Subject: Self-driving serving robot for restaurants

Hello,

We supply catering equipment to restaurant chains and to the firms that fit out their kitchens. Our customers are short of floor staff and ask for a self-driving serving robot with open shelves and a touchscreen near the top. It carries food to the tables and dishes back. We expect to take 2,000 a year.

It needs four load levels, each rated for 10 kg. Three take our standard tray, 354 x 494 mm, with 150 mm clear above the surface it stands on. The lowest takes a tub with a base of 300 x 380 mm. Guests and waiters must reach the dishes from the front and partly from the sides.

The dining rooms have aisles of 700 mm, and the robot must be able to turn round in one. Floors are tiled, with sills of 5 mm and ramps of 5 degrees. It should drive at 1.2 m/s, stop within 0.7 m when full, and never run off a stair. It must be no taller than 1,400 mm, so staff can see over it, and no heavier than 65 kg, so two people can lift it from a van.

People will lean on it. Allow 150 N down on the front edge of a shelf and 100 N against the top of the screen. Nothing may break, and it should stay upright. Drinks get spilled, so liquid must not reach the electronics. The emergency stop must meet IEC 60947-5-1 and act without software.

A shift lasts 12 hours, and charging must fit into an eight-hour night. One person with hand tools must be able to change the battery without taking the top apart.

Your shop works in sheet metal and plastics. Please keep to tools that open and shut in a straight line wherever you can, and remember that final assembly is by hand.

Kind regards

The designer's answer:

## What the load, the floor and the guests ask

Four levels of 10 kg make 40 kg. I budget 52 kg for the robot. The pieces add up to nearer 56 kg, an estimate, so the load cases use 96 kg, or 942 N.

A 5 degree ramp asks 942 x sin 5° = 82 N of thrust. I aim to stop in 0.6 m: 1.2² / (2 x 0.6) = 1.2 m/s², and 96 x 1.2 = 115 N. That stop sizes the drive. The 150 N on a shelf and the 100 N on the screen size everything above the base.

## Turning round in 700 mm

Two driven wheels, 380 apart, stand at the middle of the base, with four castors round them. The robot turns about the middle of its axle. Its farthest point is the bumper's front corner, 191 + 122 = 313 mm out, so it sweeps 626 mm. With the axle 180 mm further back, that corner would lie 471 mm out and sweep 942 mm.

## Keeping the tyres on the floor

Six wheels on a rigid frame lose their grip when the tyres cross a hollow. Tyres on stiff springs need a fixed load: 115 N at a friction of 0.3 asks 383 N. Of the empty robot's 550 N, that leaves 167 N on four castors, and it would rock.

I put each drive wheel and its front castor on one rocker. The pivot lies 75 mm from the wheel and 73 mm from the trailing castor's contact. Tyre load then grows with the payload: 42 % of the weight when full, about 396 N, so the stop asks a friction just under 0.3. The push of a light coil-over damper is counted in it. Rubber stops end the travel about 5 mm down and 7 mm up at the wheel.

The rocker is 6 mm steel plate. Its pivot is a 10 mm shoulder screw in plastic bushes. Milled aluminium blocks clamp the axle and hold the bushes. A dowel and a diamond pin locate the clevis and each of these blocks, and so set the toe.

## Hub motors without a gearbox

A bought 6.5 inch hub motor gives 5 N·m rated and 13 N·m peak on a radius of 82.5 mm. Two give 2 x 5 / 0.0825 = 121 N, against 115 N for the stop. The ramp asks 82 x 0.0825 / 2 = 3.4 N·m of each, before rolling drag. At 1.2 m/s they turn at 139 rpm of 180. Each wheel carries about 200 N, small for its 6002 and 6004 bearings.

A geared motor would have to sit inboard, but the axles already end 93 mm from the middle and the battery tray reaches 81 mm.

## A base that needs no press tools

Two laser-cut steel plates, 5 and 4 mm thick, stand 133 mm apart on four hexagon aluminium columns. Brackets are laser-cut and bent. At 2,000 a year this needs no dies, and the weight sits low.

## An arch instead of a mast

A single mast behind the shelves leaves the sides open. Its axis would stand about 550 mm behind the front lip, so 150 N there puts 82 N·m into one post. Four corner posts would stand between guest and tray.

I use one aluminium channel, 40 x 20 mm, bent into an arch. The top shelf's brackets are 342 mm behind the lip, so each leg takes 150 x 0.342 / 2 = 26 N·m. The push on the screen is worse: 100 x 1.0 / 2 = 50 N·m at the foot screws, over 3,950 mm³, is 13 MPa. The legs lean back 8.5 degrees, which leaves about 240 mm of the lowest shelf's side open in front of them and 320 mm of the top one's.

## Shelves that hang forward

PC-ABS is about ninety times less stiff than steel, so the moulded shelf does not carry the load. A 2 mm S355 carrier does, with its flanges hidden in the shelf's hollow lips. At its front screws the hand and the payload make 56 N·m over 540 mm³, or 104 MPa. Die-cast brackets with milled pads bolt through the post covers onto the arch.

The shelves are 201 mm apart. That leaves 184 mm above the mat in the middle, and 169 mm at the tray's edge under the bracket gussets. Above the top shelf, the lower edge of the head leaves 164 mm.

## Shells, spills and straight-pull tools

The outer shells are PC-ABS, except an ABS band and a TPU bumper. Edges where the mould halves shut on each other lean 3 degrees, which avoids slides. Only the bumper needs a slide and the head shell a side pin. The hood is split through the post slots, so each half slides off with the arch in place.

A sponge seal closes the gap round the lowest level's base. What seeps past meets a gutter with 1 degree of fall, and leaves by two drains over the wheel housings. A 16 mm kerb stands between the gutter and the hatch.

## Seeing and stopping

A lidar looks out of a slot at the front, and two depth cameras below it see the floor from 0.45 m on. Two drop sensors look 10 degrees down and meet the floor 880 mm ahead of the front castors, against a 600 mm stop. With these alone the robot could reverse only where there is no stair, so two more look back through ports under the band, and meet the floor about 900 mm behind the rear castors. The sprung bumper signals a touch at creeping speed only.

One contact of the stop button opens the motor driver's stop input and starts a timer that drops both power relays 2 s later. Neither needs the robot's software.

## Power and cables

The pack holds 25.6 V x 25 Ah = 640 Wh. At an average of 50 W that is 12.8 h. At 5 A it charges in about 5 h, through a cord or dock contacts.

Motor leads leave through the hollow axles. The head's leads pass through the arch feet and lie in the channel, behind the covers.

## Assembly and the battery

The order is bottom plate, rockers, columns, then the upper plate with damper hangers and rear castors. Front skirt, electronics, rear skirt, battery, arch, covers, hood, shelves and head follow.

The battery lies in a drawer behind the rear panel. Six screws, all from behind, free the panel and the drawer. Two harness plugs and the pack's own two are pulled, and it slides out.

## Check against the brief

- **Levels and trays:** sizes met, the lowest level's load open. The mats are 365 x 505 mm and the lowest is 342 x 418 mm; the least clear height is 164 mm, under the head. The sides are open ahead of the posts. The lowest level's 10 kg isn't shown: stress and creep in the nose, the 3 mm PC-ABS shell that carries it on four screw wells, are to be worked out.
- **Aisle:** met as modelled, 626 mm swept; open with the wider stance.
- **Height and mass:** met, 1,273 mm and 52 to 56 kg, to be weighed. Brakes, larger pack, wider base and ballast may bring it to 64 kg, not beyond 65.
- **Speed and stop:** speed met by calculation, 139 of 180 rpm at 1.2 m/s. Braking takes 0.6 m on a level floor, which leaves 0.1 m, or 0.08 s, for the delay before it. That delay is to be measured before the stop counts as met. The stop uses 115 of 121 N, a thin margin, and its grip on wet tiles is to be tested. Down a ramp it would ask 115 + 82 = 197 N, so the controller slows to 0.5 m/s before each ramp on its map. With 104 kg the slope takes 89 of the 121 N, and the other 32 N stop the robot in 104 x 0.5² / (2 x 32) = 0.41 m. That takes 104 x 0.5 / 32 = 1.6 s, within the 2 s that the stop button's timer leaves. At 64 kg empty, 104 kg full, the same 115 N stop it on the level in 104 x 1.2² / (2 x 115) = 0.65 m. That leaves 0.04 s; a longer delay needs braking above the rated torque.
- **Ramp:** thrust met under power, crest missed: there the drop sensors find the floor 1.8 m off, and beyond 1.2 m they stop the robot. A stair's first step of 170 mm reads nearly the same from 158 mm up: (158 + 170) / sin 10° = 1.9 m. Two nearer sensors must look steeply down ahead of the castors and stop it, while the far ones only slow it to a creep. There is no friction brake, so without its supply the robot creeps on a ramp. For 104 kg, or 1,020 N, each wheel needs a spring-applied brake of over 1,020 x sin 5° x 0.0825 / 2 = 3.7 N·m, with a hand release. The hub as drawn leaves about 10 mm beside its web, too little for such a brake, so a wider motor must be found and room made for it.
- **Sill of 5 mm:** to be tested. From rest I estimate 150 N for a moment, above rated but within peak thrust, at a friction of 0.35.
- **Stairs:** ahead and behind, to be tested. The rear pair sees 0.9 m back, against a stop of 0.65 m at 104 kg. It too would stop the robot at a ramp's crest, so ramps are to be crossed forwards only. The rear pair counts only in reverse, for the floor also falls away behind a robot that has just climbed a ramp.
- **Spills:** to be tested, also at the rear drop sensors' ports, which open into the castors' bays.
- **Strength:** met by calculation for the arch, the shelf carrier and the head bracket. The arch sees 13 MPa, against about 170 at yield. The carrier sees 104 MPa, or with the hand at a front corner about (47 + 5) N·m over 270 mm³, 193 MPa. The head bracket takes 100 x 0.128 = 12.8 N·m over 148 mm³, or 86 MPa. Both are of S355, which yields at 355 MPa. The cast shelf brackets, the shelves' plastic lips and the plastic round the screen are to be tested.
- **Staying upright at 150 N on a shelf:** met. About the front castors the hand gives 150 x 0.102 = 15 N·m, against 550 x 0.164 = 90 N·m from the empty robot's weight.
- **Staying upright at 100 N on the screen:** missed. Empty and with its wheels held, it tips backward at about 550 x 182 / 1,254 = 80 N, or 550 x 142 / 1,254 = 62 N with the rear castors swung inward. I estimate 78 N sideways and 64 N forward, and it nods onto its stops from 34 N. That nod is the price of the rockers. Ballast alone would break the mass limit, and a wider stance alone would hardly turn in the aisle, so the arch is no handrail. The empty robot must be brought up to 64 kg, or 628 N, with the weight low down, and every tipping edge must lie over 100 x 1,254 / 628 = 200 mm from the centre of mass, even when nodded onto the stops and with the castors swung inward. Whether that turns in 700 mm is to be drawn first.
- **Emergency stop:** open until the makers show the button's certificate to IEC 60947-5-1, and that the driver's stop input brakes without firmware. If it doesn't, the robot may run 1.2 x 2 = 2.4 m before the relays drop, and another driver must be chosen.
- **Charging:** met, about 5 h, and 6 h for 750 Wh. At 5 A, eight hours are enough for 25.6 x 5 x 8 = 1,024 Wh at most.
- **Shift:** to be tested new, missed aged. It is 12.8 h on paper, but computers, lidar, cameras and screen may take 20 + 5 + 3 + 4 + 4 = 36 W of the 50 W, which leaves little for driving. An aged pack will fall short of 12 h. For 80 % left with age, the pack must hold 12 / 0.8 = 15 Wh for each watt of the average, which is to be measured with the brakes' draw included. That is 750 Wh at 50 W, and more if the average is higher.
- **Battery change:** met, six screws from behind, then four in the drawer's lid.
- **Tools:** met but for one slide and one side pin.

## Next

These changes are not yet in the model that follows. All four hold up its release.

1. Widen the stance and add ballast, within aisle and mass limit.
2. Choose braked motors.
3. Add the near drop sensors for the crest.
4. Enlarge battery and drawer.

design.py (build123d, millimetres) builds the pieces and their assembly, and ends with product, the parts list, where each made piece names the folder of its shop programs. Its other words: bodies: what moves as one, the first standing still; joins: how the copies of a body hold; joints: a tree, each at 0 in the pose drawn; stops: copies that meet at the end of a range; loops: pins that close a linkage; rolls: how it runs on the floor; springs: their two ends; cables: drawn only; order: each copy with the way it comes from, and how far; show: about six seconds of the product at work; along: threaded on before the wire is fixed; bends: pressed aside as the other moves; carries: the load of its use; yearly: how many are made in a year; spec: the ratings, loads, sizes and flows of such a product; drives: what moves each axis; tools: tool points with their payload. Part 1 of 4:

FILE: design.py
import math
from functools import cache

from build123d import *


# Moulded walls
WALL = 3  # base shells
HOOD_WALL = 3.6  # the melt has far to run
THIN = 2.5  # covers, shelves and head
DRAFT = 1
SHUT_OFF = 3  # the lean of edges along which cavity and core shut on each other
SEAM = 0.3
LAP, LIP, LIP_PLAY = 2, 1.2, 0.15  # covers meet in a step: its depth, the outer lip and the play
RIB = 1.4
WALL_R, THIN_R, BOSS_R, RIB_R = 1.5, 1.2, 1, 0.6  # inside corners: of thick and thin walls, and at the roots of bosses and ribs
GATE_SINK, GATE_WELL, GATE_RELIEF = 0.8, 9, (16, 5, 1)  # room for what is left of a neighbour's gate: its depth, at a sprue, and under the hood's rim
BOSS_D, PILOT_D = 7, 2.7  # for tapping screws of 3.5
WIDE_HOLE = 5.2  # for M4 in long mouldings, with room for their shrinkage
CLEAR = {3: 3.4, 3.5: 3.8, 4: 4.5, 5: 5.5, 6: 6.6, 8: 9}  # clearance holes by screw size

# Base outline: centres and radius of the corners, and the bow of sides and ends in degrees
BASE = (122, 136, 109, 2.5, 6)

# Chassis
PLATE_Z, PLATE_T, PLATE_INSET = 31, 5, 9
UPPER_Z, UPPER_T, UPPER_INSET = 169, 4, 5.3
PLATE_TOP, UPPER_TOP = PLATE_Z + PLATE_T, UPPER_Z + UPPER_T
HEAVY_T, STEEL_T, TRAY_STEEL, SHEET_T, LIGHT_T = 6, 4, 3, 2, 1.5  # bridges and feet, brackets, battery tray, panels, boxes
KEY_HOLE = 7  # for a driver's shank
DOWEL_D, DOWEL_L = 4, 10  # ISO 2338 m6, in H7
DIAMOND_D, DIAMOND_W, DIAMOND_LAND = 3.95, 3, 0.8  # the second pin of each pair takes up 0.12 of error in their distance
DIAMOND_SHANK, DIAMOND_COLLAR, COLLAR_SINK = 4.02, (5, 0.6), 6.4  # p6, in H7; its collar is caught in a countersink between the two pieces
STUD_D, STUD_L, STUD_PLAY = 7, 4, 0.4  # the shoulder of a screw DIN 923 M5, and its play in a slot
COLUMN_FLATS, COLUMN_X, COLUMN_Y, COLUMN_THREAD, COLUMN_DRILLED = 19, 185, 100, 18, 22
COLUMNS = [(x, y) for x in (-COLUMN_X, COLUMN_X) for y in (-COLUMN_Y, COLUMN_Y)]
SIDES = (-1, 1)

# Drive wheels: 6.5 inch hub motors
TYRE_D, TYRE_W, RIM_D, HUB_W = 165, 45, 128, 52
WHEEL_X, AXLE_Z = 190, TYRE_D / 2
AXLE_D, AXLE_FLATS, AXLE_END, CLAMP_PITCH = 20, 15, 97, 36
STATOR_D, STATOR_W, SLOTS, POLES = 104, 24, 27, 30
WHEEL_GAP, WHEEL_ARCH = 30, 77  # half sizes of the wheel openings
TYRE_WAY = (162, 224, 96)  # in the upper plate: from x to x, and its length
HOUSING, HOUSING_X, HOUSING_TOP, HOUSING_FALL = (63, 144, 8), 188.5, 182.5, 3  # its roof falls outward by so many degrees
HOUSING_WALL, HOUSING_KERB, HOUSING_SPOUT, HOUSING_EARS = 2, 3.5, 50, [(149, -45), (149, 45)]

# Rockers and castors. The frame stands on the pivots and the rear castors. Each pivot lies midway between tyre and front castor,
# so the tyres take their share of the load: 49 % of the weight empty and 42 % loaded. The loaded stop asks a friction of 0.28.
ROCKER_X, ROCKER_Z, ROCKER_T, ROCKER_W = 120, AXLE_Z + AXLE_FLATS / 2, 6, 54
ROCKER_NECK, ROCKER_TIP = -100, -198
PIVOT_Y, PIVOT_Z = -75, 72
PIVOT_BLOCK, PIVOT_SCREWS, PIVOT_DOWELS = (43.3, 35, 30), (-12, 12), [(-15, 0), (15, 0)]  # between its bushes and the bent clevis lies 0.7 of play
CLEVIS_GAP, CLEVIS_W, CLEVIS_PITCH, CLEVIS_DOWELS, EYE_R = 46, 34, (26, 18), [(-13, 0), (13, 0)], 12
AXLE_BLOCK_H, AXLE_SLOT, CLAMP_GAP, LUG_W, LUG_END, LUG_R = 30, AXLE_D + 0.1, 0.5, 16, 55, 6.5
AXLE_DOWELS, DOWEL_SEAT = [(0, -20), (0, 20)], 5
BLOCK_THREAD, BLOCK_DRILLED, BUSH_SEAT, CLAMP_BORE = 13, 17, 12, (11, 6.5)
DAMPER_LOW, DAMPER_HIGH, EYE_W = (44, 72), (70, 153), 25  # y and z of the eyes
SPRING_D, SPRING_WIRE, SPRING_SEAT = 22, 2, 15
DAMPER_X = ROCKER_X - LUG_W / 2
HANGER_X, HANGER_SCREWS = DAMPER_X - 15, (-35, 35)
STOP_D, STOP_H, STOP_X, STOP_TRAVEL, LOW_STOP_Y = 15, 15, 129, 8, 40
CASTOR_D, CASTOR_W, CASTOR_TRAIL, CASTOR_PLATE, CASTOR_PITCH = 63, 22, 20, (66, 2.5), 48
FRONT_CASTOR, FRONT_ROOM, REAR_CASTOR, REAR_ROOM = (150, -168), 114, (135, 178), 110  # as far into the corners as they can swivel
CASTORS = [(side * x, y) for x, y in (FRONT_CASTOR, REAR_CASTOR) for side in SIDES]
BRIDGE_LEG, BRIDGE_FLANGE, BRIDGE_FLANGE_W = 41, 28, 40
BRIDGE_SCREWS = [(side * BRIDGE_LEG + 19, y) for side in SIDES for y in (-11, 11)]

# Battery, sensors and electronics
BATTERY, PAD_GAP, BATTERY_PAD, PAD_FOAM = (116, 236, 116), 3.5, (100, 200, 5), 5
TRAY_TOP = PLATE_TOP + TRAY_STEEL
BATTERY_Z = TRAY_TOP + PAD_GAP
BOX_W, BOX_L, LID_TAB, WASHER_T = 162, 204, (40, 60), 0.8  # the washers are captive on their screws
BOX_SCREWS = [(x, y) for x in (-73, 73) for y in (-45, 45)]
TRAY_NOSE, TRAY_MOUTH, TRAY_STUDS = -158, (24, 14), [(-52, -134), (30, -134)]  # the tray's forked front runs under two studs
TRAY_GRIP, TRAY_SLOT, TRAY_SCREWS = (104, 38), (60, 14), [(-42, 59), (42, 59)]
LIDAR_Y, LIDAR_D, LIDAR_H, LIDAR_PITCH = -205, 52, 34, 30
LIDAR_PLATE, LIDAR_EARS = (76, 68, 8), [(-30, -178), (30, -178)]
CAMERA, CAMERA_PITCH, CAMERA_FOOT = (70, 24, 18), 45, [(-25, -184), (25, -184)]
CAMERA_TILT = 18  # with 65 degrees of height in their field, they see the floor from 0.45 m on, and table tops from 0.5 m
DROP_SENSOR, DROP_PITCH, DROP_WINDOW, DROP_AT = (42, 15, 16), 36, (22, 8), (190, -134, 157.5)
DROP_TILT, DROP_SPLAY = 10, 3  # down and outward: their beams meet the floor 880 ahead of the front castors, and 87 outboard of them
DROP_BRACKET, DROP_SILL, DROP_SCREWS = (44, 22), 147, [(-14, -17), (14, -17)]  # width and reach of its flange; its lower edge; its screws
REAR_DROP_AT, DROP_PORT = (148, 204), (36, 141)  # the rear pair meets the floor 900 behind the rear castors, and 60 outboard of them; width and sill of its ports
DRIVER, DRIVER_AT, DRIVER_PITCH = (150, 97, 31), (0, -107), (140, 60)
COMPUTER, COMPUTER_AT, COMPUTER_PITCH = (164, 100, 44), (0, 142), (152, 70)
DRIVER_SOCKETS = {"left motor": -48, "power": -16, "bus": 16, "right motor": 48}
COMPUTER_SOCKETS = dict(zip(("left camera", "lidar", "power", "head", "safety", "sound", "right camera"), range(-54, 55, 18)))
SOCKET_EDGE, SOCKET_DEEP = 8, 5
POWER_BOARD, POWER_AT = (140, 104, 3), (-62, 26)
SAFETY_BOARD, SAFETY_AT = (110, 90, 3), (80, 30)
POWER_PLUGS = {"battery": (-50, 34), "drive": (-50, -38), "door": (16, 45), "computer": (47, 44), "head": (16, -43), "safety": (42, -43)}
SAFETY_PLUGS = {
    "power": (-47, 12), "bus": (-28, -37), "battery": (-47, -20), "stop": (47, -12), "computer": (-26, 37), "dock": (-8, 37),
    "left drop": (-6, -37), "right drop": (10, -37), "bumper": (26, -37),
    "left rear drop": (26, 37), "right rear drop": (10, 37),
}
BOARD_T, BOARD_EDGE, BOARD_LIFT = 1.6, 4.5, 10
FUSE_AT, FUSE_PEG = (-30, 33), 2.4
GROMMETS = [(side * x, y) for x, y in ((72, -40), (102, -92), (102, 104)) for side in SIDES]
GROMMET_HOLE, MOTOR_LEAD = 26, 6  # the largest plug, 22 x 10, passes before the grommet goes in
PANEL_Y, PANEL_TOP, PANEL_GAP, PANEL_SCREWS = 240, 165, 1.5, (64, 141)  # the battery's door
STILE, STILE_THREAD, STILE_DRILLED = 15, 14, 18
STILES = [(side * 91, PANEL_Y - SHEET_T - STILE / 2) for side in SIDES]
SPEAKERS, SPEAKER_W, SPEAKER_PITCH = [(-56, 128), (56, 128)], 52, 42
SWITCH_AT, SWITCH_HOLE, SOCKET_AT, SOCKET_HOLE = (14, 118), 20, (-14, 118), 12.2
DOCK, DOCK_Z, DOCK_PITCH = (96, 34, 16), 82, 76
DOCK_SENSOR, DOCK_SENSOR_Z, DOCK_SENSOR_PITCH, DOCK_WINDOW = (40, 14, 10), 148, 32, (20, 9)
CONNECTOR_PLATE, CONNECTOR_LIFT, CONNECTOR_X, CONNECTOR_Z = (88, 24, 4), 60, 17, 88  # on the door, over the tray's grip; all the door's leads end in two sockets there
CONNECTORS = {"power": (6, 4.2), "signal": (8, 3)}  # ways and pitch: Mini-Fit Jr and Micro-Fit 3.0
CONNECTOR_HALF, CONNECTOR_NOSE, CONNECTOR_EAR, CRIMP_D, CONTACT_D = 12, 10, 1.8, 2, 1
EARTH_AT = (0, -166)

# Band and hood
BAND_Z, BAND_TOP, BAND_PROUD = 167, 175.5, 1
BAND_SCREW = (184, 198)
HOOD_Z, HOOD_TOP, HOOD_TAPER = BAND_TOP + SEAM, 420, 3
RAMP = [(-270, 221), (-58, 286), (-31, HOOD_TOP)]  # y, z: the hood's top line sweeps up into the posts
REAR_RAMP = [(110, HOOD_TOP), (115, 273), (270, 235)]
RAMP_R, CREASE_R = 125, 4
POCKET = (95, 122, 108.5, 0, 6)  # between the cheeks
LEDGE_W, LEDGE_Z, LEDGE_RISE = 7, 276, 2.5  # under the inner covers the cheeks step in, over the arch's feet
BASIN = (POCKET[0] - LEDGE_W, *POCKET[1:])  # below the ledges; the nose sits in it
HOOD_STANDOFF = 40
POCKET_Z, POCKET_TAPER = UPPER_TOP + HOOD_STANDOFF + HOOD_WALL, 2.5
HATCH = (330, 390, 80)
KERB, KERB_INSET = 16, 9  # outside all screws, and higher than the hood's front rim
GUTTER_FALL, GUTTER_DEEP, DRAIN_Y, DRAIN_D = 1, 5.5, 40, 5  # what seeps past the seal runs to a drain over each wheel housing
POST_SILL, POST_SLOT, POST_WAY = 290, (-13, 57), (-28, 61)  # the arch passes here: a notch from the top, and a relief under it
HOOD_POSTS = [(x, y) for x in (-142, 142) for y in (-100, 120)]
HOOD_SEAM, HOOD_LAP = 50, 4  # through the posts' slots, so that each half slides off
FRONT_POSTS, REAR_POSTS = [[(side * 100, end * 212) for side in SIDES] for end in SIDES]

# Nose and deck tray
NOSE_KNEE, NOSE_TOP, NOSE_R, KNEE_R = 240.5, 270, 16, 6
NOSE_INSET, NOSE_FALL = POCKET_TAPER + 2.3, 1.5  # knee and seal fall forward by so many degrees, to the hood's front rim
SEAL, SEAL_DROP = (8, 4), 3.5  # it shuts the gap round the nose, this far under the knee
NOSE_CROWN, NOSE_SHIFT = (92, 112, 78, 0, 6), 12
DECK, DECK_MAT = (364, 440, 55), (342, 418, 44)
DECK_Y, DECK_H = 27, 22
DECK_SCREWS = [(x, y) for x in (-110, 110) for y in (-120, 145)]
DECK_BOSS, O_RING, O_RING_SEAT = 14, (4, 1.5), (7.4, 1.2)  # each in a blind boss, with an O-ring under the tray

# Skirts and bumper
SKIRT_Z, SKIRT_TOP, SKIRT_TAPER, SKIRT_SEAM = PLATE_Z - WALL, UPPER_Z, 2, -112
REAR_SKIRT_TOP = UPPER_TOP - 1  # it ends between the upper plate's edge and the band
SEAM_Z = 54  # the seam between the skirts leans forward about this height
SKIRT_LAP, SKIRT_LAP_X, SKIRT_RETURN = 8, 226.2, 16  # the rear skirt runs on inside the front one, and turns in as a flange
SKIRT_LAP_TOP = SKIRT_TOP - WALL - WALL_R  # under the front skirt's flange
LAP_WAY = (208, 17)  # in the bottom plate: from this x outward, and its length
SLOT_Z = 136
SLOT_BACK = [(-250, -126), (-40, -168), (40, -168), (250, -126)]  # leaves the lidar 216 degrees
SCOOP_X, SCOOP_Z = 110, 92
SCOOP_TOP, SCOOP_FLOOR = (136, -210), (110, -239)  # width, and y of the back
CAMERA_Z, CAMERA_WINDOW = 113, (58, 13, 3)
SKIRT_SCREWS = [(side * x, y) for side in SIDES for x, y in ((95, -140), (152, -130))]  # reached through the hatch
FLANGE_W = 30
FLANGE_SCREWS = [(side * x, y) for side in SIDES for x, y in ((213, -95), (213, 125), (55, 229))]
PANEL_OPENING, PANEL_SILL = 205, PLATE_TOP - 1
BUMPER_TOP, BUMPER_OUT, BUMPER_AHEAD = 84, 13, 11  # beyond the base outline: all round, and more in front
BUMPER_Z, BUMPER_TRAVEL, BUMPER_GAP = PLATE_Z - STUD_L, 4, 1.5  # it hangs on four studs and slides back
BUMPER_SCREWS = [(side * x, y) for side in SIDES for x, y in ((60, -231), (217, -133))]
STRIP_Z, STRIP_H, STRIP_T, STRIP_PRESS, STRIP_LEAD = 54, 16, 8, 0.3, 48  # contact strip

# Arch
LEAN, LEAN_Z = 8.5, 234  # the frame leans back about the line y = 0 at this height
SHOULDER_X, SHOULDER_Z = 100, 1022  # centre of the bends
SHOULDER_IN, SHOULDER_OUT, SHOULDER_DEEP = 99, 129.5, 31
SHOULDER_DROP, SHOULDER_REACH = 3, 10  # straight ends: down to the seam, and into the head
SHOULDER_SCREW_ANGLES, SHOULDER_SCREW_AT = (19, 62), 10
INNER_R, OUTER_R = 9, 5
POST_IN, POST_PART, POST_OUT = SHOULDER_X + SHOULDER_IN, 223, 231
POST_TOP, POST_SCREW = 1020, 985
POST_FRONT = [RAMP[-1], (86, POST_TOP)]
POST_REAR = [REAR_RAMP[0], (120, 700), (148.5, POST_TOP)]
TONGUE, TONGUE_FOOT, TONGUE_R = (-20, -46, 99), 279, 50  # the inner cover runs on down the cheek: front edge at top and foot, rear edge
FRAME_X, FRAME_W, FRAME_H, FRAME_WEB, FRAME_FLANGE, FRAME_FOOT = 205, 20, 40, 8, 6, 208
FOOT_SCREWS, FOOT_SINK = [(y, z) for y in (-7.5, 7.5) for z in (LEAN_Z - 16, LEAN_Z + 16)], 13.5
FOOT_EAR, FOOT_NECK, FOOT_BRIDGE, FOOT_TOP = 32, 52, (186, 211), 272
FOOT_WAY_Z, FOOT_WAY = 197.5, (26, 13)  # the head's leads pass with their plugs on
REST_D, REST_Z, REST_MOUTH = 6, 264, 12  # a pin in the frame drops into a fork of the foot

# Shelves: heights are those of the lips' tops
SHELF, SHELF_MAT = (386, 526, 64), (365, 505, 53.5)
SHELF_Y, SHELF_LOW, SHELF_PITCH = 8, 508, 201
SHELVES = [SHELF_LOW + k * SHELF_PITCH for k in range(3)]
LIP_W, LIP_H, SHELF_H, MAT_T = 9, 9, 17.5, 2
LIP_PITCH, LIP_HOLLOW = (SHELF[0] - 10, SHELF[1] - 10), 4.6  # the hollows of opposite lips leave the carrier 2 mm of error
CARRIER_Z, CARRIER_TOP, CARRIER_FLANGES, RUN_OUT = -24, -4.5, (274, 414), 36  # its bed; top, lengths and sloping ends of its flanges
SHELF_RIBS = ((-120, 0, 120), (-195, -98, 0, 98, 195))
SHELF_SCREWS = [(x, y) for x in (-120, 120) for y in (-195, 0, 195)]
WELL_D, WELL_BORE, WELL_FLOOR = 13, 9.5, 2  # under the mat
BRACKET_W, BRACKET_T, BRACKET_TOP, BRACKET_FOOT = 56, 5, -6, -86
BRACKET_SCREWS, COVER_SCREW, COVER_GATE, SPACER_D = (-40, -78), -59, -20, 12
PAD_X, PAD_W, PAD_REACH, PAD_T = 178, 78, 44, 6

# Head: x across, y up the screen from the middle of the display, z out of it
HEAD_AT, HEAD_TILT = (0, 89, 1188), 14
FACE, FACE_Y = (101, 58, 34, 6, 5), -7
BEZEL_DEEP, CHIN, RIM, GLASS_T = 18, 8, 3.5, 2
GLASS_ROOM, TAPE_T = 1, 1
GLASS_BED = GLASS_T + TAPE_T
LIT, LCD = (217, 136), (229, 149, 5)  # 10.1 inch panel
BACK, BACK_Y, BACK_DEEP, BACK_R = (90, 36, 34, 6, 5), 126, 43, 14  # on the arch's plane
BEZEL_SCREWS, BEZEL_BOSS = [(x, y) for x in (-123, 123) for y in (-6, 42)], 16
CROWN_SCREWS, SHELL_SCREWS, HEAD_T = (-35, 35), (-70, 70), 3
TURRET, TURRET_TOP, TURRET_DEEP = (42, 54, 8), 214, 54  # the stop button stands on it, so a blow goes down the posts and between the wheels
STOP_DEEP, STOP_HOLE = 38, 16.2  # IEC 60947-5-1 panel hole
SHELL_COLLAR, SHELL_POSTS, SHELL_STANDOFF = 3, [(-95, 20), (95, 20)], 60
TAIL_AT, TAIL_SLOT = (-80, -83), (20, 5, 1.5)  # for the touch film's flat cable
HEAD_BOARD, HEAD_BOARD_Y, HEAD_BOARD_LIFT = (110, 68, 3), 20, 6

# The load: a tray on each shelf, and dishes by shelf, x, y and place in their stack
TRAY, TRAY_H, TRAY_T, STACK = (354, 494, 38), 17, 2, 7
DISHES = {
    "Side plate": [*[(1, 52, 132, k) for k in range(3)], (2, 81, -146, 0)],
    "Saucer": [(2, 80, 145, 0)],
    "Cup": [(2, 80, 145, 1)],
    "Dinner plate": [(0, -27, 83, 0), *[(1, -45, -92, k) for k in range(5)], (2, -66, -10, 0)],
    "Mug": [(0, 85, -165, 0), (1, -105, 90, 0)],
    "Bowl": [(0, -28, -132, 0)],
}


def tan(degrees):
    return math.tan(math.radians(degrees))


def polar(r, degrees):
    return r * math.cos(math.radians(degrees)), r * math.sin(math.radians(degrees))


def frame_y(z):
    """The middle of the arch frame at that height."""
    return (z - LEAN_Z) * tan(LEAN)


def leaning(origin, degrees):
    """A plane that faces forward and leans back."""
    c, s = polar(1, degrees)
    return Plane(origin, x_dir=(1, 0, 0), z_dir=(0, -c, s))


ARCH = leaning((0, frame_y(SHOULDER_Z), SHOULDER_Z), LEAN)
HEAD = leaning(HEAD_AT, HEAD_TILT)
DROP_PLACES = [Location((side * DROP_AT[0], *DROP_AT[1:]), (0, 0, side * DROP_SPLAY)) for side in SIDES]
DROP_PLACES += [Location((side * REAR_DROP_AT[0], REAR_DROP_AT[1], DROP_AT[2]), (0, 0, 180 - side * DROP_SPLAY)) for side in SIDES]
DROP_SEAT = leaning((0, 0, 0), -DROP_TILT)
FRAME_R = FRAME_X + FRAME_W / 2 - SHOULDER_X
SHELL_HOLES = [(x, FRAME_R + 2) for x in SHELL_SCREWS]
LOW, HIGH = (Align.CENTER, Align.CENTER, Align.MIN), (Align.CENTER, Align.CENTER, Align.MAX)
FAR = 700


def bowed(form, inset=0, z=0, y=0, on=Plane.XY):
    """A rounded rectangle with bowed sides."""
    cx, cy, r, side, end = form
    r -= inset
    (ax, ay), (by, bx) = polar(r, side), polar(r, end)
    with BuildSketch() as outline:
        with BuildLine():
            for s in (1, -1):
                flank = [(s * (cx + ax), -cy - ay), (s * (cx + r + cy * tan(side / 2)), 0), (s * (cx + ax), cy + ay)]
                ThreePointArc(*flank) if side else Line(flank[0], flank[2])
                ThreePointArc((-cx - bx, s * (cy + by)), (0, s * (cy + r + cx * tan(end / 2))), (cx + bx, s * (cy + by)))
                for t in (1, -1):
                    ThreePointArc(*[(s * (cx + u), t * (cy + v)) for u, v in ((ax, ay), polar(r, 45), (bx, by))])
        make_face()
    return on * Pos(0, y, z) * outline.face()


def rounded(form, inset=0, z=0, at=(0, 0)):
    w, length, r = form
    with BuildSketch() as outline:
        RectangleRounded(w - 2 * inset, length - 2 * inset, r - inset)
    return Pos(*at, z) * outline.face()


def tub(*sections):
    """The solid between sections, with straight walls."""
    with BuildPart() as body:
        loft(sections, ruled=True)
    return body.part


def pin(d, z0, z1, draft=DRAFT):
    """A boss or core pin that is d across at z1 and grows toward z0."""
    with BuildPart() as body:
        with BuildSketch(Plane.XZ):
            Polygon((0, z0), (d / 2 + abs(z1 - z0) * tan(draft), z0), (d / 2, z1), (0, z1), align=None)
        revolve(axis=Axis.Z)
    return body.part


def gate_well():
    """A dimple under z = 0, which clears the stub of a neighbour's sprue."""
    return pin(GATE_WELL, GATE_SINK, -GATE_SINK, 45)


def rib(length, z0, z1, thick=RIB):
    """A rib along x that is thick at z0 and thins toward z1."""
    less = abs(z1 - z0) * tan(0.6)
    with BuildPart() as body:
        for z, cut in ((z0, 0), (z1, 2 * less)):
            with BuildSketch(Plane.XY.offset(z)):
                Rectangle(length - cut, thick - cut)
        loft(ruled=True)
    return body.part


def edges_at(part, z):
    return [e for e in part.edges() if abs(e.bounding_box().min.Z - z) + abs(e.bounding_box().max.Z - z) < 0.01]


def roots_at(part, z):
    """Where bosses and ribs stand on the wall at that height."""
    wall = max((f for f in part.faces().filter_by(Plane.XY) if abs(f.center().Z - z) < 0.01), key=lambda f: f.area)
    return [edge for wire in wall.inner_wires() for edge in wire.edges()]


def corners(part, inside=True):
    """The sharp inside or outside edges of a solid."""
    normals = {}
    for face in part.faces():
        for edge in face.edges():
            normals.setdefault(edge, []).append(face.normal_at(edge @ 0.5))
    return ShapeList(edge for edge, n in normals.items() if n[0].get_angle(n[-1]) > 20 and (n[0].cross(n[-1]).dot(edge % 0.5) < 0) == inside)


# ---------------------------------------------------------------- base shells


def kerb_outline(inset, z):
    return bowed(BASIN, KERB_INSET + inset + (z - POCKET_Z) * tan(DRAFT), z)


def hood_pocket(wall):
    """The room between the cheeks, down to its floor and the gutter round it."""
    top, low, ledge = HOOD_TOP + 2, POCKET_Z - 2 * GUTTER_DEEP, LEDGE_Z - 0.7 * wall
    rows = ((BASIN, low), (BASIN, ledge), (POCKET, ledge + LEDGE_RISE), (POCKET, top))
    drain = POCKET_Z - GUTTER_DEEP - wall
    with BuildPart() as pocket:
        add(tub(*[bowed(form, POCKET_TAPER * (top - z) / (top - POCKET_Z) - wall, z) for form, z in rows]))
        with BuildSketch(Plane.YZ):
            Polygon(*[(DRAIN_Y + y, drain + abs(y) * tan(GUTTER_FALL)) for y in (-300, 0, 300)], (300, FAR), (-300, FAR), align=None)
        extrude(amount=FAR, both=True, mode=Mode.INTERSECT)
        add(tub(kerb_outline(wall, low - 1), kerb_outline(wall, POCKET_Z - wall)), mode=Mode.SUBTRACT)
    return pocket.part


@cache
def hood_body(wall=0):
    """The hood as a solid, or what is left of it inside a wall of that thickness."""
    past = 1 if wall else 0
    with BuildSketch() as side:
        with BuildLine():
            front = FilletPolyline(*RAMP[:2], Vector(RAMP[2]) * 1.2 - Vector(RAMP[1]) * 0.2, radius=RAMP_R)
            rear = FilletPolyline(Vector(REAR_RAMP[0]) * 1.2 - Vector(REAR_RAMP[1]) * 0.2, *REAR_RAMP[1:], radius=RAMP_R)
            Line(*[max((line @ 0, line @ 1), key=lambda p: p.Y) for line in (front, rear)])
            Polyline(RAMP[0], (RAMP[0][0], 0), (REAR_RAMP[2][0], 0), REAR_RAMP[2])
        make_face()
        if wall:
            offset(amount=-wall)
    with BuildPart() as body:
        add(tub(bowed(BASE, wall, HOOD_Z - past), bowed(BASE, wall + HOOD_TAPER, HOOD_TOP + past)))
        extrude(Plane.YZ * side.face(), amount=FAR, both=True, mode=Mode.INTERSECT)
        add(hood_pocket(wall), mode=Mode.SUBTRACT)
        ramps = [f for f in body.faces() if abs(f.normal_at().X) < 1e-4 and 0.01 < f.normal_at().Z < 0.999 and f.center().Z > POCKET_Z and f.geom_type != GeomType.CONE]
        creases = [e for f in ramps for e in f.edges() if abs((e % 0.5).X) < 0.9999 or e.geom_type != GeomType.LINE]
        fillet(creases, max(CREASE_R - wall, 1))
    return body.part


def post_slots():
    """In the cheeks, behind the inner covers."""
    front, rear = POST_SLOT
    size, at = (2 * (FRAME_X + 3), rear - front, 1), (0, (front + rear) / 2)
    return tub(rounded(size, 0, POST_SILL, at), rounded(size, (POST_SILL - HOOD_TOP - 1) * tan(SHUT_OFF), HOOD_TOP + 1, at))


def post_ways():
    """The backs of the cheeks are relieved, to slide past the arch frame."""
    front, rear = POST_WAY
    size, at = (10, rear - front, 1), (FRAME_X + 4.6, (front + rear) / 2)
    way = tub(rounded(size, 0, LEDGE_Z - 5, at), rounded(size, 0.2, POST_SILL + 1, at))
    return [way, mirrored(way)]


def hatch(z, more=0):
    """The service hatch, with an ear for each standoff."""
    with BuildSketch() as outline:
        add(rounded(HATCH, -more))
        with Locations(*[(x * 1.2, y) for x, y in HOOD_POSTS]):
            SlotOverall(84 - 2 * more, 34 - 2 * more, mode=Mode.SUBTRACT)
    return Pos(0, 0, z) * outline.face()


@cache
def whole_hood():
    with BuildPart() as hood:
        add(hood_body())
        add(hood_body(HOOD_WALL), mode=Mode.SUBTRACT)
        with BuildPart():
            add(tub(kerb_outline(0, POCKET_Z), kerb_outline(0, POCKET_Z + KERB)))
            add(tub(kerb_outline(THIN + 0.2, POCKET_Z - 1), kerb_outline(THIN - 0.4, POCKET_Z + KERB + 1)), mode=Mode.SUBTRACT)
        add(tub(hatch(POCKET_Z - HOOD_WALL - 1, 0.1), hatch(POCKET_Z - HOOD_WALL / 2), hatch(POCKET_Z + 1, 0.1)), mode=Mode.SUBTRACT)
        add([post_slots(), *post_ways()], mode=Mode.SUBTRACT)
        with Locations(*[(side * (BASIN[0] + BASIN[2] - (POCKET_TAPER + KERB_INSET) / 2), DRAIN_Y, POCKET_Z - GUTTER_DEEP) for side in SIDES]):
            Cylinder(DRAIN_D / 2, 2 * HOOD_WALL + 1, mode=Mode.SUBTRACT)
        with Locations(*[(x, y, POCKET_Z) for x, y in HOOD_POSTS + FRONT_POSTS + REAR_POSTS]):
            Hole(CLEAR[4] / 2, HOOD_WALL + 1)
    return hood.part


def hood_seam(behind=0):
    """Between the halves; it leans forward."""
    return Plane((0, HOOD_SEAM + behind, POST_SILL), x_dir=(1, 0, 0), z_dir=(0, 1, tan(SHUT_OFF)))


def hood_step(wall, start, end):
    """The hood inside that wall, between two distances behind the seam."""
    with BuildPart() as step:
        add(hood_body(wall))
        split(bisect_by=hood_seam(start), keep=Keep.TOP)
        split(bisect_by=hood_seam(end), keep=Keep.BOTTOM)
    return step.part


def make_hood():
    with BuildPart() as rear:  # the inner half of the wall runs on under the rear hood
        with Locations(hood_seam()):
            Box(FAR, FAR, FAR, align=LOW)
        add(hood_step(HOOD_WALL / 2 + LIP_PLAY, -1, HOOD_LAP), mode=Mode.SUBTRACT)
    with BuildPart() as hood:
        add(whole_hood())
        add(rear.part, mode=Mode.SUBTRACT)
    return hood.part


def make_rear_hood():
    with BuildPart() as hood:
        add(whole_hood())
        split(bisect_by=hood_seam(SEAM), keep=Keep.TOP)
        add(hood_step(HOOD_WALL / 2, 0, HOOD_LAP + SEAM), mode=Mode.SUBTRACT)
    return hood.part


KNEE = Plane((0, 0, NOSE_KNEE), x_dir=(1, 0, 0), z_dir=(0, -tan(NOSE_FALL), 1))


@cache
def nose_body(wall=0):
    foot, knee = NOSE_INSET + wall, KNEE.offset(-0.4 * wall)
    with BuildPart() as body:
        add(tub(bowed(BASIN, foot, POCKET_Z - (1 if wall else 0)), bowed(BASIN, foot + 0.4, on=knee), bowed(NOSE_CROWN, 0.4 * wall, NOSE_TOP - wall, NOSE_SHIFT)))
        fillet([e for e in body.edges() if all(abs(knee.to_local_coords(e @ t).Z) < 0.01 for t in (0, 0.5, 1))], KNEE_R - wall)
        fillet(edges_at(body.part, NOSE_TOP - wall), NOSE_R - wall)
    return body.part


def make_nose():
    with BuildPart() as nose:
        add(nose_body())
        add(nose_body(WALL), mode=Mode.SUBTRACT)
        with BuildPart(mode=Mode.PRIVATE) as wells:  # screw wells that carry the deck's load down to the standoffs
            with Locations(*HOOD_POSTS):
                add(pin(15, NOSE_TOP, POCKET_Z))
            add(nose_body(WALL / 2), mode=Mode.INTERSECT)
        add(wells.part)
        with Locations(*HOOD_POSTS):
            add(pin(10.5, NOSE_TOP + 1, POCKET_Z + WALL), mode=Mode.SUBTRACT)
            Cylinder(CLEAR[4] / 2, 2 * FAR, mode=Mode.SUBTRACT)
        with Locations(*DECK_SCREWS):
            add(pin(BOSS_D, NOSE_TOP - 1, NOSE_TOP - DECK_BOSS))
            add(pin(PILOT_D - 0.1, NOSE_TOP + 1, NOSE_TOP - DECK_BOSS + THIN, 0.5), mode=Mode.SUBTRACT)
            add(pin(O_RING_SEAT[0], NOSE_TOP + 1, NOSE_TOP - O_RING_SEAT[1]), mode=Mode.SUBTRACT)
        add(Pos(0, DECK_Y, NOSE_TOP) * gate_well(), mode=Mode.SUBTRACT)
        fillet(roots_at(nose.part, NOSE_TOP - WALL), WALL_R)
        fillet([e for e in edges_at(nose.part, POCKET_Z + WALL) if e.radius > CLEAR[4]], BOSS_R)
    return nose.part


def make_deck_tray():
    """Origin: the middle of its underside."""
    with BuildPart() as tray:
        add(tub(rounded(DECK), rounded(DECK, 0.6, DECK_H)))
        add(tub(rounded(DECK, LIP_W + 0.6, WALL), rounded(DECK, LIP_W, DECK_H + 1)), mode=Mode.SUBTRACT)
        fillet(edges_at(tray.part, DECK_H), 2)
        fillet(edges_at(tray.part, WALL), WALL_R)
        with BuildPart(mode=Mode.SUBTRACT):  # the rim is hollow
            add(tub(rounded(DECK, 2.2, -1), rounded(DECK, 2.9, DECK_H - THIN)))
            add(tub(rounded(DECK, LIP_W - 1.5, -2), rounded(DECK, LIP_W - 2.2, DECK_H)), mode=Mode.SUBTRACT)
        fillet(edges_at(tray.part, DECK_H - THIN), THIN_R)
        add(Pos(0, NOSE_SHIFT - DECK_Y) * Rot(180, 0, 0) * gate_well(), mode=Mode.SUBTRACT)
        with Locations(*[(x, y - DECK_Y, WALL) for x, y in DECK_SCREWS]):
            CounterSinkHole(CLEAR[3.5] / 2, 3.7, counter_sink_angle=90)
    return tray.part


def make_deck_mat():
    with BuildPart() as mat:
        extrude(rounded(DECK_MAT), MAT_T)
    return mat.part


def make_band():
    """Half of the copper band; its flange lies on the upper plate."""
    with BuildPart() as band:
        add(tub(bowed(BASE, -BAND_PROUD - 0.3, BAND_Z), bowed(BASE, -BAND_PROUD, BAND_TOP)))
        fillet(edges_at(band.part, BAND_TOP), 1)
        add(tub(bowed(BASE, 1.2, BAND_Z - 1), bowed(BASE, 1.5, UPPER_TOP)), mode=Mode.SUBTRACT)
        fillet(edges_at(band.part, UPPER_TOP), THIN_R)
        front = bowed(BASE, 0.1).bounding_box().min.Y
        extrude(rounded(GATE_RELIEF, z=BAND_TOP, at=(0, front + GATE_RELIEF[1] / 2)), -GATE_SINK, mode=Mode.SUBTRACT)
        with BuildSketch(Plane.XY.offset(BAND_Z)):
            add(bowed(BASE, 10))
            with Locations(*[Location((s * (BAND_SCREW[0] + 7), -BAND_SCREW[1] - 7), (0, 0, -s * 45)) for s in SIDES]):  # screw tabs
                SlotOverall(36, 16, mode=Mode.SUBTRACT)
        extrude(amount=20, mode=Mode.SUBTRACT)
        with Locations(*[(s * BAND_SCREW[0], -BAND_SCREW[1], BAND_TOP) for s in SIDES]):
            Hole(WIDE_HOLE / 2)
        split(bisect_by=Plane.XZ.offset(SEAM / 2), keep=Keep.TOP)
    return band.part


SCOOP_SLOPE = (SCOOP_TOP[1] - SCOOP_FLOOR[1]) / (SLOT_Z + 0.5 - SCOOP_Z)
CAMERA_Y = SCOOP_FLOOR[1] + (CAMERA_Z - SCOOP_Z) * SCOOP_SLOPE


def scoop(side, wall=0):
    """The pocket that a depth camera looks out of."""
    (top_w, top_y), (floor_w, floor_y) = SCOOP_TOP, SCOOP_FLOOR
    with BuildPart() as pocket:
        add(tub(rounded((floor_w, 80, 14), -0.6 * wall, SCOOP_Z - wall, (side * SCOOP_X, floor_y - 40)), rounded((top_w, 110, 20), -1.25 * wall, SLOT_Z + 0.5, (side * SCOOP_X, top_y - 55))))
        if not wall:
            fillet(edges_at(pocket.part, SCOOP_Z), WALL_R)
    return pocket.part


def skirt_seam(ahead=0):
    return Plane((0, SKIRT_SEAM - ahead, SEAM_Z), z_dir=(0, 1, tan(SHUT_OFF)))


def drop_notches():
    """In the back of the lidar's slot, for the drop sensors."""
    size = (DROP_BRACKET[0] + 1, 50, 1)
    return [place * tub(rounded(size, 0, DROP_SILL - DROP_AT[2]), rounded(size, (DROP_SILL - UPPER_TOP) * tan(SHUT_OFF), UPPER_TOP - DROP_AT[2])) for place in [Pos(0, 10) * seat for seat in DROP_PLACES[:2]]]


def drop_ports():
    """In the rear skirt's top edge; the rear drop sensors look out here, under the band."""
    width, sill = DROP_PORT
    size = (width, 50, 1)
    port = tub(rounded(size, 0, sill - DROP_AT[2]), rounded(size, (sill - UPPER_TOP) * tan(SHUT_OFF), UPPER_TOP - DROP_AT[2]))
    return [place * Pos(0, -30) * port for place in DROP_PLACES[2:]]


@cache
def front_skirt_body(wall=0):
    past = 1 if wall else 0
    with BuildPart() as body:
        add(tub(bowed(BASE, wall, PLATE_Z - past), bowed(BASE, wall + SKIRT_TAPER, SKIRT_TOP - wall)))
        slot = [(x, y + wall) for x, y in SLOT_BACK]
        with BuildSketch(Plane.XY.offset(SLOT_Z - wall)):  # lidar slot
            Polygon(*slot, (slot[-1][0], -300), (slot[0][0], -300), align=None)
        extrude(amount=40, dir=(0, 0, 1), taper=-DRAFT, mode=Mode.SUBTRACT)
        if not wall:
            fillet(corners(body.part), WALL_R)
            fillet([e for e in edges_at(body.part, SLOT_Z) if e.geom_type != GeomType.LINE], 2)
        for side in SIDES:
            add(scoop(side, wall), mode=Mode.SUBTRACT)
        if wall == WALL:
            fillet([e for e in corners(body.part, inside=False) if e.center().Z > PLATE_Z], WALL_R)
        split(bisect_by=skirt_seam(SEAM - past), keep=Keep.BOTTOM)
    return body.part


def lead_notch():
    """For the contact strip's lead."""
    at = (STRIP_LEAD, -250)
    return tub(rounded((7, 22, 1), z=PLATE_Z - 1, at=at), rounded((5, 20, 1), z=STRIP_Z + 3, at=at))


def make_front_skirt():
    with BuildPart() as skirt:
        add(front_skirt_body())
        add(front_skirt_body(WALL), mode=Mode.SUBTRACT)
        with BuildSketch(Plane.XY.offset(SCOOP_Z + 2)):  # camera windows
            with Locations(*[(side * SCOOP_X, CAMERA_Y + 1) for side in SIDES]):
                RectangleRounded(*CAMERA_WINDOW)
        extrude(amount=SLOT_Z - SCOOP_Z, mode=Mode.SUBTRACT)
        add([lead_notch(), *drop_notches()], mode=Mode.SUBTRACT)
        with Locations(*[(x, y, SKIRT_TOP) for x, y in UNIT_HOLES]):  # room for the screws' tips
            Hole(3, WALL + 1)
        with Locations(*SKIRT_SCREWS):
            add(pin(BOSS_D, SKIRT_TOP - 1, SKIRT_TOP - 12))
            Cylinder(PILOT_D / 2, 2 * FAR, mode=Mode.SUBTRACT)
        fillet([e for e in corners(skirt.part) if e.is_closed], BOSS_R)
    return skirt.part


def rear_skirt_body(wall=0):
    with BuildPart() as body:
        add(tub(bowed(BASE, wall + 2 * SKIRT_TAPER, SKIRT_Z + wall), bowed(BASE, wall + SKIRT_TAPER, REAR_SKIRT_TOP + (1 if wall else 0))))
        fillet(edges_at(body.part, SKIRT_Z + wall), 4 - wall)
    return body.part


def door_outline(inset, top):
    half, low = PANEL_OPENING / 2 - inset, PANEL_SILL + inset
    lean = (top - low) * tan(SHUT_OFF)
    with BuildSketch() as outline:
        Polygon((-half, low), (half, low), (half + lean, top), (-half - lean, top), align=None)
        fillet(outline.vertices().group_by(Axis.Y)[0], 8 - inset)
    return outline.face()


def panel_opening():
    with BuildPart() as opening:
        with BuildSketch(Plane.XZ.offset(-200)):
            add(door_outline(0, REAR_SKIRT_TOP + 1))
        extrude(amount=-100)
    return opening.part


def along_seam(outline, foot, rounds=()):
    """A section (x out from the lap's face, y back from the seam) carried down the right seam; it leans as wall and seam do, and its inner edge leans more."""
    with BuildSketch() as section:
        Polygon(*outline, align=None)
        for corner in rounds:
            fillet(section.vertices().sort_by_distance(corner)[0], BOSS_R)
    lean = SKIRT_TAPER / (REAR_SKIRT_TOP - SKIRT_Z)
    with BuildPart() as body:
        add(tub(*[Pos(SKIRT_LAP_X - (SKIRT_LAP_TOP - z) * lean, SKIRT_SEAM + (SEAM_Z - z) * tan(SHUT_OFF), z) * section.face() for z in (foot, SKIRT_LAP_TOP)]))
        split(bisect_by=Plane((SKIRT_LAP_X - SKIRT_RETURN, 0, PLATE_Z), z_dir=(1, 0, -tan(SHUT_OFF))), keep=Keep.TOP)
    return body.part


def make_rear_skirt():
    """, but for its sides. Its foot is screwed to the bottom plate, its top edge bears on the upper plate's, and its ends lap under the front skirt."""
    outer = [(2, 0), (0, 0), (0, -SKIRT_LAP), (-SKIRT_RETURN, -SKIRT_LAP)]
    inner = [(-SKIRT_RETURN, THIN - SKIRT_LAP), (-THIN, THIN - SKIRT_LAP), (-THIN, THIN), (2, THIN)]
    lap = along_seam(outer + inner, PLATE_Z, (outer[1], outer[2], inner[1]))
    with BuildPart() as skirt:
        add(rear_skirt_body())
        add(rear_skirt_body(WALL), mode=Mode.SUBTRACT)
        add(tub(bowed(BASE, SKIRT_TAPER + WALL + 0.5, REAR_SKIRT_TOP - 1.5), bowed(BASE, SKIRT_TAPER + WALL - 1.5, REAR_SKIRT_TOP + 0.5)), mode=Mode.SUBTRACT)  # lead-in
        split(bisect_by=skirt_seam(), keep=Keep.TOP)
        add([lap, mirrored(lap)])
        with BuildSketch(Plane.XY.offset(SKIRT_Z - 1)):  # leaves a flange under the bottom plate
            add(bowed(BASE, FLANGE_W))
            Rectangle(2 * (WHEEL_X + WHEEL_GAP + 2), 2 * WHEEL_ARCH)
            with Locations(*CASTORS[2:]):
                Circle(REAR_ROOM / 2)
            with Locations(*STILES):  # room for the chassis' screws
                Circle(6)
        extrude(amount=WALL + 2, mode=Mode.SUBTRACT)
        add([panel_opening(), *drop_ports()], mode=Mode.SUBTRACT)
        with Locations(*[(x, y, PLATE_Z) for x, y in FLANGE_SCREWS]):
            Hole(WIDE_HOLE / 2, WALL + 1)
    return skirt.part


@cache
def bumper_body(wall=0):
    with BuildPart() as body:
        rows = ((BUMPER_Z + wall, 9), (STRIP_Z - 4, 0), (BUMPER_TOP - 14 - 0.5 * wall, 1.5), (BUMPER_TOP + 6 - 1.3 * wall, 32))
        add(tub(*[bowed(BASE, inset + wall * (k < 3) - BUMPER_OUT, z, -BUMPER_AHEAD) for k, (z, inset) in enumerate(rows)]))
        fillet([e for z, _ in rows[:3] for e in edges_at(body.part, z)], 10 - wall)
    return body.part


def skirt_inset(z):
    return (z - PLATE_Z) * SKIRT_TAPER / (SKIRT_TOP - PLATE_Z)


def bumper_room():
    """What the bumper leaves free round the skirt, over its whole travel."""
    with BuildPart() as room:
        extrude(bowed(BASE, -BUMPER_GAP, PLATE_Z + 1, -BUMPER_TRAVEL), 100)
    return room.part


def bumper_slots():
    """Closed at both ends; at rest each stud lies at the rear end of its slot."""
    with BuildSketch() as slots:
        with Locations(*[(x, y - (BUMPER_TRAVEL - STUD_PLAY) / 2 - STUD_PLAY / 2) for x, y in BUMPER_SCREWS]):
            SlotOverall(STUD_D + BUMPER_TRAVEL, STUD_D + STUD_PLAY, rotation=90)
    return Pos(0, 0, BUMPER_Z) * slots.sketch


def make_bumper():
    with BuildPart() as bumper:
        add(bumper_body())
        add(bumper_body(WALL), mode=Mode.SUBTRACT)
        add(bumper_room(), mode=Mode.SUBTRACT)
        with BuildSketch(Plane.XY.offset(STRIP_Z)):  # a rib bears on the contact strip, whose rubber holds the bumper out
            add(bowed(BASE, 2 - BUMPER_OUT, y=-BUMPER_AHEAD))
            add(bowed(BASE, skirt_inset(STRIP_Z) - STRIP_T + STRIP_PRESS), mode=Mode.SUBTRACT)
        extrude(amount=1, both=True)
        split(bisect_by=Plane.XZ.offset(-SKIRT_SEAM + SEAM), keep=Keep.TOP)
        with BuildSketch(Plane.XY.offset(BUMPER_Z - 1)):  # leaves a flange, clear of the castors and the rear skirt
            add(bowed(BASE, FLANGE_W))
            with Locations(*[(x, y - BUMPER_TRAVEL + FRONT_ROOM / 2) for x, y in CASTORS[:2]]):
                SlotCenterToCenter(FRONT_ROOM, FRONT_ROOM, rotation=90)
            with Locations((0, SKIRT_SEAM)):
                Rectangle(2 * (BASE[0] + BASE[2]), 2 * (BUMPER_TRAVEL + 1))
        extrude(amount=WALL + 2, mode=Mode.SUBTRACT)
        extrude(bumper_slots(), WALL + 1, both=True, mode=Mode.SUBTRACT)
    return bumper.part


# ---------------------------------------------------------------- arch


def post_outline(x, inset, past=0.05):
    """A post from the side, drawn on past both of its seams; past the lower one by that share of its length."""
    with BuildSketch() as outline:
        with BuildLine():
            low, high = map(Vector, POST_FRONT)
            front = Line(low + (low - high) * past, high + (high - low) * 0.05)
            arc = Edge.make_three_point_arc(*POST_REAR)
            ends = [(p - arc.arc_center).rotate(Axis.Z, turn) + arc.arc_center for p, turn in ((arc @ 0, 14 * past), (arc @ 1, -0.7))]
            ThreePointArc(ends[0], POST_REAR[1], ends[1])
            Line(front @ 0, ends[0])
            Line(front @ 1, ends[1])
        make_face()
        if inset:
            offset(amount=-inset, kind=Kind.INTERSECTION)
    return Plane.YZ.offset(x) * outline.face()


@cache
def post_body(outer, wall=0):
    """The inner or outer half of the right post, up to the parting between them."""
    way = 1 if outer else -1
    with BuildPart() as body:
        extrude(post_outline(POST_PART - way * (LAP + 0.5 if wall else 0), wall), 40, dir=(way, 0, 0), taper=DRAFT)
        if outer:
            slope = Vector(POST_TOP - HOOD_TOP, 0, POST_OUT - SHOULDER_X - SHOULDER_OUT)
            split(bisect_by=Plane((POST_OUT - wall, 0, HOOD_TOP), z_dir=slope), keep=Keep.BOTTOM)
        else:
            split(bisect_by=Plane.YZ.offset(POST_IN + wall), keep=Keep.TOP)
        face = body.faces().filter_by(lambda f: abs(f.normal_at().X) > 0.9).sort_by(Axis.X)[-1 if outer else 0]
        fillet(face.edges().sort_by(SortBy.LENGTH)[-2:], (OUTER_R if outer else INNER_R) - wall)
    return body.part


def post_shell(outer):
    with BuildPart() as shell:
        add(post_body(outer))
        if outer:  # rebate
            extrude(post_outline(POST_PART - 1, LIP), LAP + 1, dir=(1, 0, 0), taper=DRAFT, mode=Mode.SUBTRACT)
        else:  # tongue
            extrude(post_outline(POST_PART - 1, LIP + LIP_PLAY), LAP + 1 - SEAM, dir=(1, 0, 0), taper=DRAFT)
        add(post_body(outer, THIN), mode=Mode.SUBTRACT)
        split(bisect_by=Plane.XY.offset(HOOD_TOP + SEAM), keep=Keep.TOP)
        split(bisect_by=Plane(ARCH.from_local_coords((0, -SHOULDER_DROP - SEAM, 0)), z_dir=ARCH.y_dir), keep=Keep.BOTTOM)
    return shell.part


def bracket_y(shelf):
    return frame_y(shelf + COVER_SCREW)


BRACKET_HOLES = [(bracket_y(shelf), shelf + z) for shelf in SHELVES for z in BRACKET_SCREWS]
COVER_HOLES = [(frame_y(z), z) for z in (*[shelf + COVER_SCREW for shelf in SHELVES], POST_SCREW)]

def across(y, z):
    """A place on the plane x = 0 whose z axis points along +x."""
    return Plane.YZ * Pos(y, z)


@cache
def make_right_inner_cover():
    top, foot, rear = TONGUE
    with BuildPart() as cover:
        add(post_shell(False))
        with BuildSketch(Plane.YZ.offset(POST_IN)) as tongue:
            Polygon((top, HOOD_TOP + 3), (foot, TONGUE_FOOT), (rear, TONGUE_FOOT), (rear, HOOD_TOP + 3), align=None)
            fillet(tongue.vertices().group_by(Axis.Y)[0], TONGUE_R)
        extrude(amount=THIN, dir=(1, 0, 0))
        with Locations(*[across(y, z) for y, z in COVER_HOLES]):  # screw wells: one behind each bracket, and one under the seam
            add(pin(12, POST_IN + 1, FRAME_X))
            add(pin(7.6, POST_IN - 1, FRAME_X - 3), mode=Mode.SUBTRACT)
            Cylinder(CLEAR[3.5] / 2, FAR, mode=Mode.SUBTRACT)
        with Locations(*[across(y, z) for y, z in BRACKET_HOLES]):  # for the brackets' feet
            Cylinder(SPACER_D / 2 + 1, FAR, mode=Mode.SUBTRACT)
    return cover.part


@cache
def make_right_outer_cover():
    with BuildPart() as cover:
        add(post_shell(True))
        for y, z in COVER_HOLES:  # bosses that reach into the frame's channel
            root = POST_OUT - 1.5 - (z - HOOD_TOP) / (POST_TOP - HOOD_TOP) * (POST_OUT - SHOULDER_X - SHOULDER_OUT)
            with Locations(across(y, z)):
                add(pin(BOSS_D - 0.4, root, FRAME_X + FRAME_WEB))
                add(pin(PILOT_D - 0.1, FRAME_X + FRAME_WEB - 1, root - 1, 0.5), mode=Mode.SUBTRACT)
    return cover.part


def mirrored(part, about=Plane.YZ):
    with BuildPart() as other:
        add(mirror(part, about, mode=Mode.PRIVATE))
    return other.part


def make_left_inner_cover():
    return mirrored(make_right_inner_cover())


def make_left_outer_cover():
    return mirrored(make_right_outer_cover())


def round_shoulder(section, past=0):
    """A section (x from the bend's centre, z forward) carried up the post, round the right shoulder and into the head."""
    with BuildPart() as body:
        start = Plane.XZ.offset(SHOULDER_DROP + past) * Pos(SHOULDER_X, 0) * section
        with BuildLine() as path:
            Line((SHOULDER_X + FRAME_R, -SHOULDER_DROP - past), (SHOULDER_X + FRAME_R, 0))
            CenterArc((SHOULDER_X, 0), FRAME_R, 0, 90)
            Line((SHOULDER_X, FRAME_R), (SHOULDER_X - SHOULDER_REACH - past, FRAME_R))
        sweep(start, path.wire())
    return body.part


def shoulder_section(wall=0, rim=0, draft=DRAFT):
    deep, lean = SHOULDER_DEEP - wall, (SHOULDER_DEEP - wall - rim) * tan(draft)
    with BuildSketch() as section:
        Polygon((SHOULDER_IN + wall, rim), (SHOULDER_OUT - wall, rim), (SHOULDER_OUT - wall - lean, deep), (SHOULDER_IN + wall + lean, deep), align=None)
        inner, outer = section.vertices().group_by(Axis.Y)[-1].sort_by(Axis.X)
        fillet(inner, INNER_R - wall)
        fillet(section.vertices().sort_by_distance(outer)[0], OUTER_R + 2 - wall)
    return section.face()


def shoulder_screw(angle, z=SHOULDER_SCREW_AT):
    """Where a screw enters the inner face of the right shoulder; its z axis points at the bend's centre."""
    x, y = polar(SHOULDER_IN + SHOULDER_SCREW_AT * tan(DRAFT), angle)
    return Plane((SHOULDER_X + x, y, z), x_dir=(0, 0, 1), z_dir=(-x, -y, 0)).location


def shoulder_step(inset, z0, z1):
    """The section of a tongue or its rebate, which narrows from z0 to z1."""
    lean = abs(z1 - z0) * tan(DRAFT)
    with BuildSketch() as section:
        Polygon((SHOULDER_IN + inset, z0), (SHOULDER_OUT - inset, z0), (SHOULDER_OUT - inset - lean, z1), (SHOULDER_IN + inset + lean, z1), align=None)
    return section.face()


@cache
def shoulder_half(tongued, drilled):
    """On the right, in front; on the arch's plane."""
    with BuildPart() as cover:
        add(round_shoulder(shoulder_section(0, SEAM / 2)))
        if tongued:
            add(round_shoulder(shoulder_step(LIP + LIP_PLAY, 1, SEAM - LAP)))
        else:
            add(round_shoulder(shoulder_step(LIP, -1, LAP), 1), mode=Mode.SUBTRACT)
        add(round_shoulder(shoulder_section(THIN, -LAP - 1), 1), mode=Mode.SUBTRACT)
        web = FRAME_X - SHOULDER_X
        with BuildPart(mode=Mode.PRIVATE) as ribs:  # they bear on the frame beside each screw
            with Locations(*[Pos(SHOULDER_X, 0) * Rot(0, 0, angle + turn) * Pos((SHOULDER_IN + 2 + web) / 2, 0) for angle in SHOULDER_SCREW_ANGLES for turn in (-2.2, 2.2)]):
                add(rib(web - SHOULDER_IN - 2 + 0.2, SHOULDER_DEEP - 2, LAP + 0.5, 1.7))
            add(round_shoulder(shoulder_section(THIN / 2)), mode=Mode.INTERSECT)
        add(ribs.part)
        if drilled:
            with Locations(*[shoulder_screw(angle) for angle in SHOULDER_SCREW_ANGLES]):
                Cylinder(CLEAR[3] / 2, 10, mode=Mode.SUBTRACT)
    return cover.part


def make_shoulder_a(drilled=True):
    """Right front and left rear, with the tongue."""
    return shoulder_half(True, drilled)


def make_shoulder_b(drilled=True):
    """Left front and right rear, with the rebate."""
    return mirrored(shoulder_half(False, drilled))


# ---------------------------------------------------------------- shelves

SHELF_FLOOR = -LIP_H - MAT_T


def make_shelf():
    """Origin: its middle, at the height of the lips' tops."""
    w, length, r = SHELF
    with BuildPart() as shelf:
        add(tub(rounded(SHELF, 0, -SHELF_H), rounded(SHELF, 0.6, 0)))
        add(tub(rounded(SHELF, LIP_W + 0.3, SHELF_FLOOR), rounded(SHELF, LIP_W, 1)), mode=Mode.SUBTRACT)
        fillet(edges_at(shelf.part, 0), 1.5)
        fillet(edges_at(shelf.part, SHELF_FLOOR), THIN_R)
        with BuildSketch(Plane.XY.offset(-LIP_H - 0.5)):  # the corners are low
            with GridLocations(w, length, 2, 2):
                Rectangle(2 * r + 2, 2 * r + 2)
        extrude(amount=LIP_H + 1, taper=-3, mode=Mode.SUBTRACT)
        add(tub(rounded(SHELF, THIN - 0.2, -SHELF_H - 1), rounded(SHELF, THIN + 0.1, SHELF_FLOOR - THIN)), mode=Mode.SUBTRACT)
        fillet(edges_at(shelf.part, SHELF_FLOOR - THIN), THIN_R)
        with BuildSketch(Plane.XY.offset(SHELF_FLOOR - THIN - WALL_R)):  # the lips are hollow, and hide the carrier's flanges
            with GridLocations(LIP_PITCH[0], 0, 2, 1):
                RectangleRounded(LIP_HOLLOW, length - 2 * r - 8, LIP_HOLLOW / 2 - 0.5)
            with GridLocations(0, LIP_PITCH[1], 1, 2):
                RectangleRounded(w - 2 * r - 8, LIP_HOLLOW, LIP_HOLLOW / 2 - 0.5)
        extrude(amount=WALL_R - SHELF_FLOOR, taper=DRAFT, mode=Mode.SUBTRACT)
        fillet(edges_at(shelf.part, -THIN), THIN_R)
        xs, ys = SHELF_RIBS
        with Locations(*[Location((x, 0), (0, 0, 90)) for x in xs]):
            add(rib(LIP_PITCH[1] - 16, SHELF_FLOOR - 1, CARRIER_Z))
        with Locations(*[(0, y) for y in ys]):
            add(rib(2 * PAD_X - 16, SHELF_FLOOR - 1, CARRIER_Z))
        with Locations(*SHELF_SCREWS):
            add(pin(WELL_D, SHELF_FLOOR - 1, CARRIER_Z))
            add(pin(WELL_BORE, SHELF_FLOOR + 1, CARRIER_Z + WELL_FLOOR), mode=Mode.SUBTRACT)
            Cylinder(WIDE_HOLE / 2, FAR, mode=Mode.SUBTRACT)
        fillet([e for e in corners(shelf.part) if abs((e % 0.5).Z) < 0.01 and e.center().Z < SHELF_FLOOR], RIB_R)
    return shelf.part


def make_shelf_mat():
    with BuildPart() as mat:
        extrude(rounded(SHELF_MAT), MAT_T)
    return mat.part


# ---------------------------------------------------------------- head


def head_rim(inset, z, on=Plane.XY, chin=CHIN):
    """The widest outline of the head, which takes in the chin."""
    cx, cy, r, *bow = FACE
    return bowed((cx, cy + chin / 2, r, *bow), inset, z, FACE_Y - chin / 2, on)


def bezel_hollow(wall):
    floor = GLASS_BED + wall
    return tub(head_rim(wall + 0.7, -floor, chin=CHIN * floor / BEZEL_DEEP), head_rim(wall, -BEZEL_DEEP + 0.1), head_rim(wall - 0.1, -BEZEL_DEEP - LAP - 1))


def head_step(inset, deep, on=Plane.XY):
    """The bezel's tongue or the shell's rebate; it leans in enough to leave the shell's mould, whose pull is the arch's."""
    return tub(head_rim(inset - 0.1, 0.5 - BEZEL_DEEP, on), head_rim(inset + deep * tan(7), -BEZEL_DEEP - deep, on))


def make_bezel():
    with BuildPart() as bezel:
        add(tub(bowed(FACE, 1, 0, FACE_Y), head_rim(0, -BEZEL_DEEP)))
        fillet(edges_at(bezel.part, 0), 1.5)
        with Locations((0, bezel.part.bounding_box().min.Y, -BEZEL_DEEP)):  # a flat under the chin for the gate
            Box(8, 2, 2, align=(Align.CENTER, Align.MIN, Align.MIN))
        add(head_step(LIP + LIP_PLAY, LAP))
        add(bezel_hollow(THIN), mode=Mode.SUBTRACT)
        fillet(edges_at(bezel.part, -GLASS_BED - THIN), THIN_R)
        extrude(bowed(FACE, RIM, -GLASS_BED, FACE_Y), GLASS_BED + 1, taper=-DRAFT, mode=Mode.SUBTRACT)
        extrude(rounded((LCD[0] + 2, LCD[1] + 2, 1)), -10, mode=Mode.SUBTRACT)
        extrude(rounded(TAIL_SLOT, at=TAIL_AT), -10, mode=Mode.SUBTRACT)
        with Locations(*BEZEL_SCREWS):
            add(pin(BOSS_D - 0.4, -GLASS_BED - 1, -BEZEL_BOSS))
            add(pin(PILOT_D - 0.1, -BEZEL_DEEP, -GLASS_BED - 2, 0.5), mode=Mode.SUBTRACT)
        fillet([e for e in roots_at(bezel.part, -GLASS_BED - THIN) if e.is_closed], RIB_R)
    return bezel.part
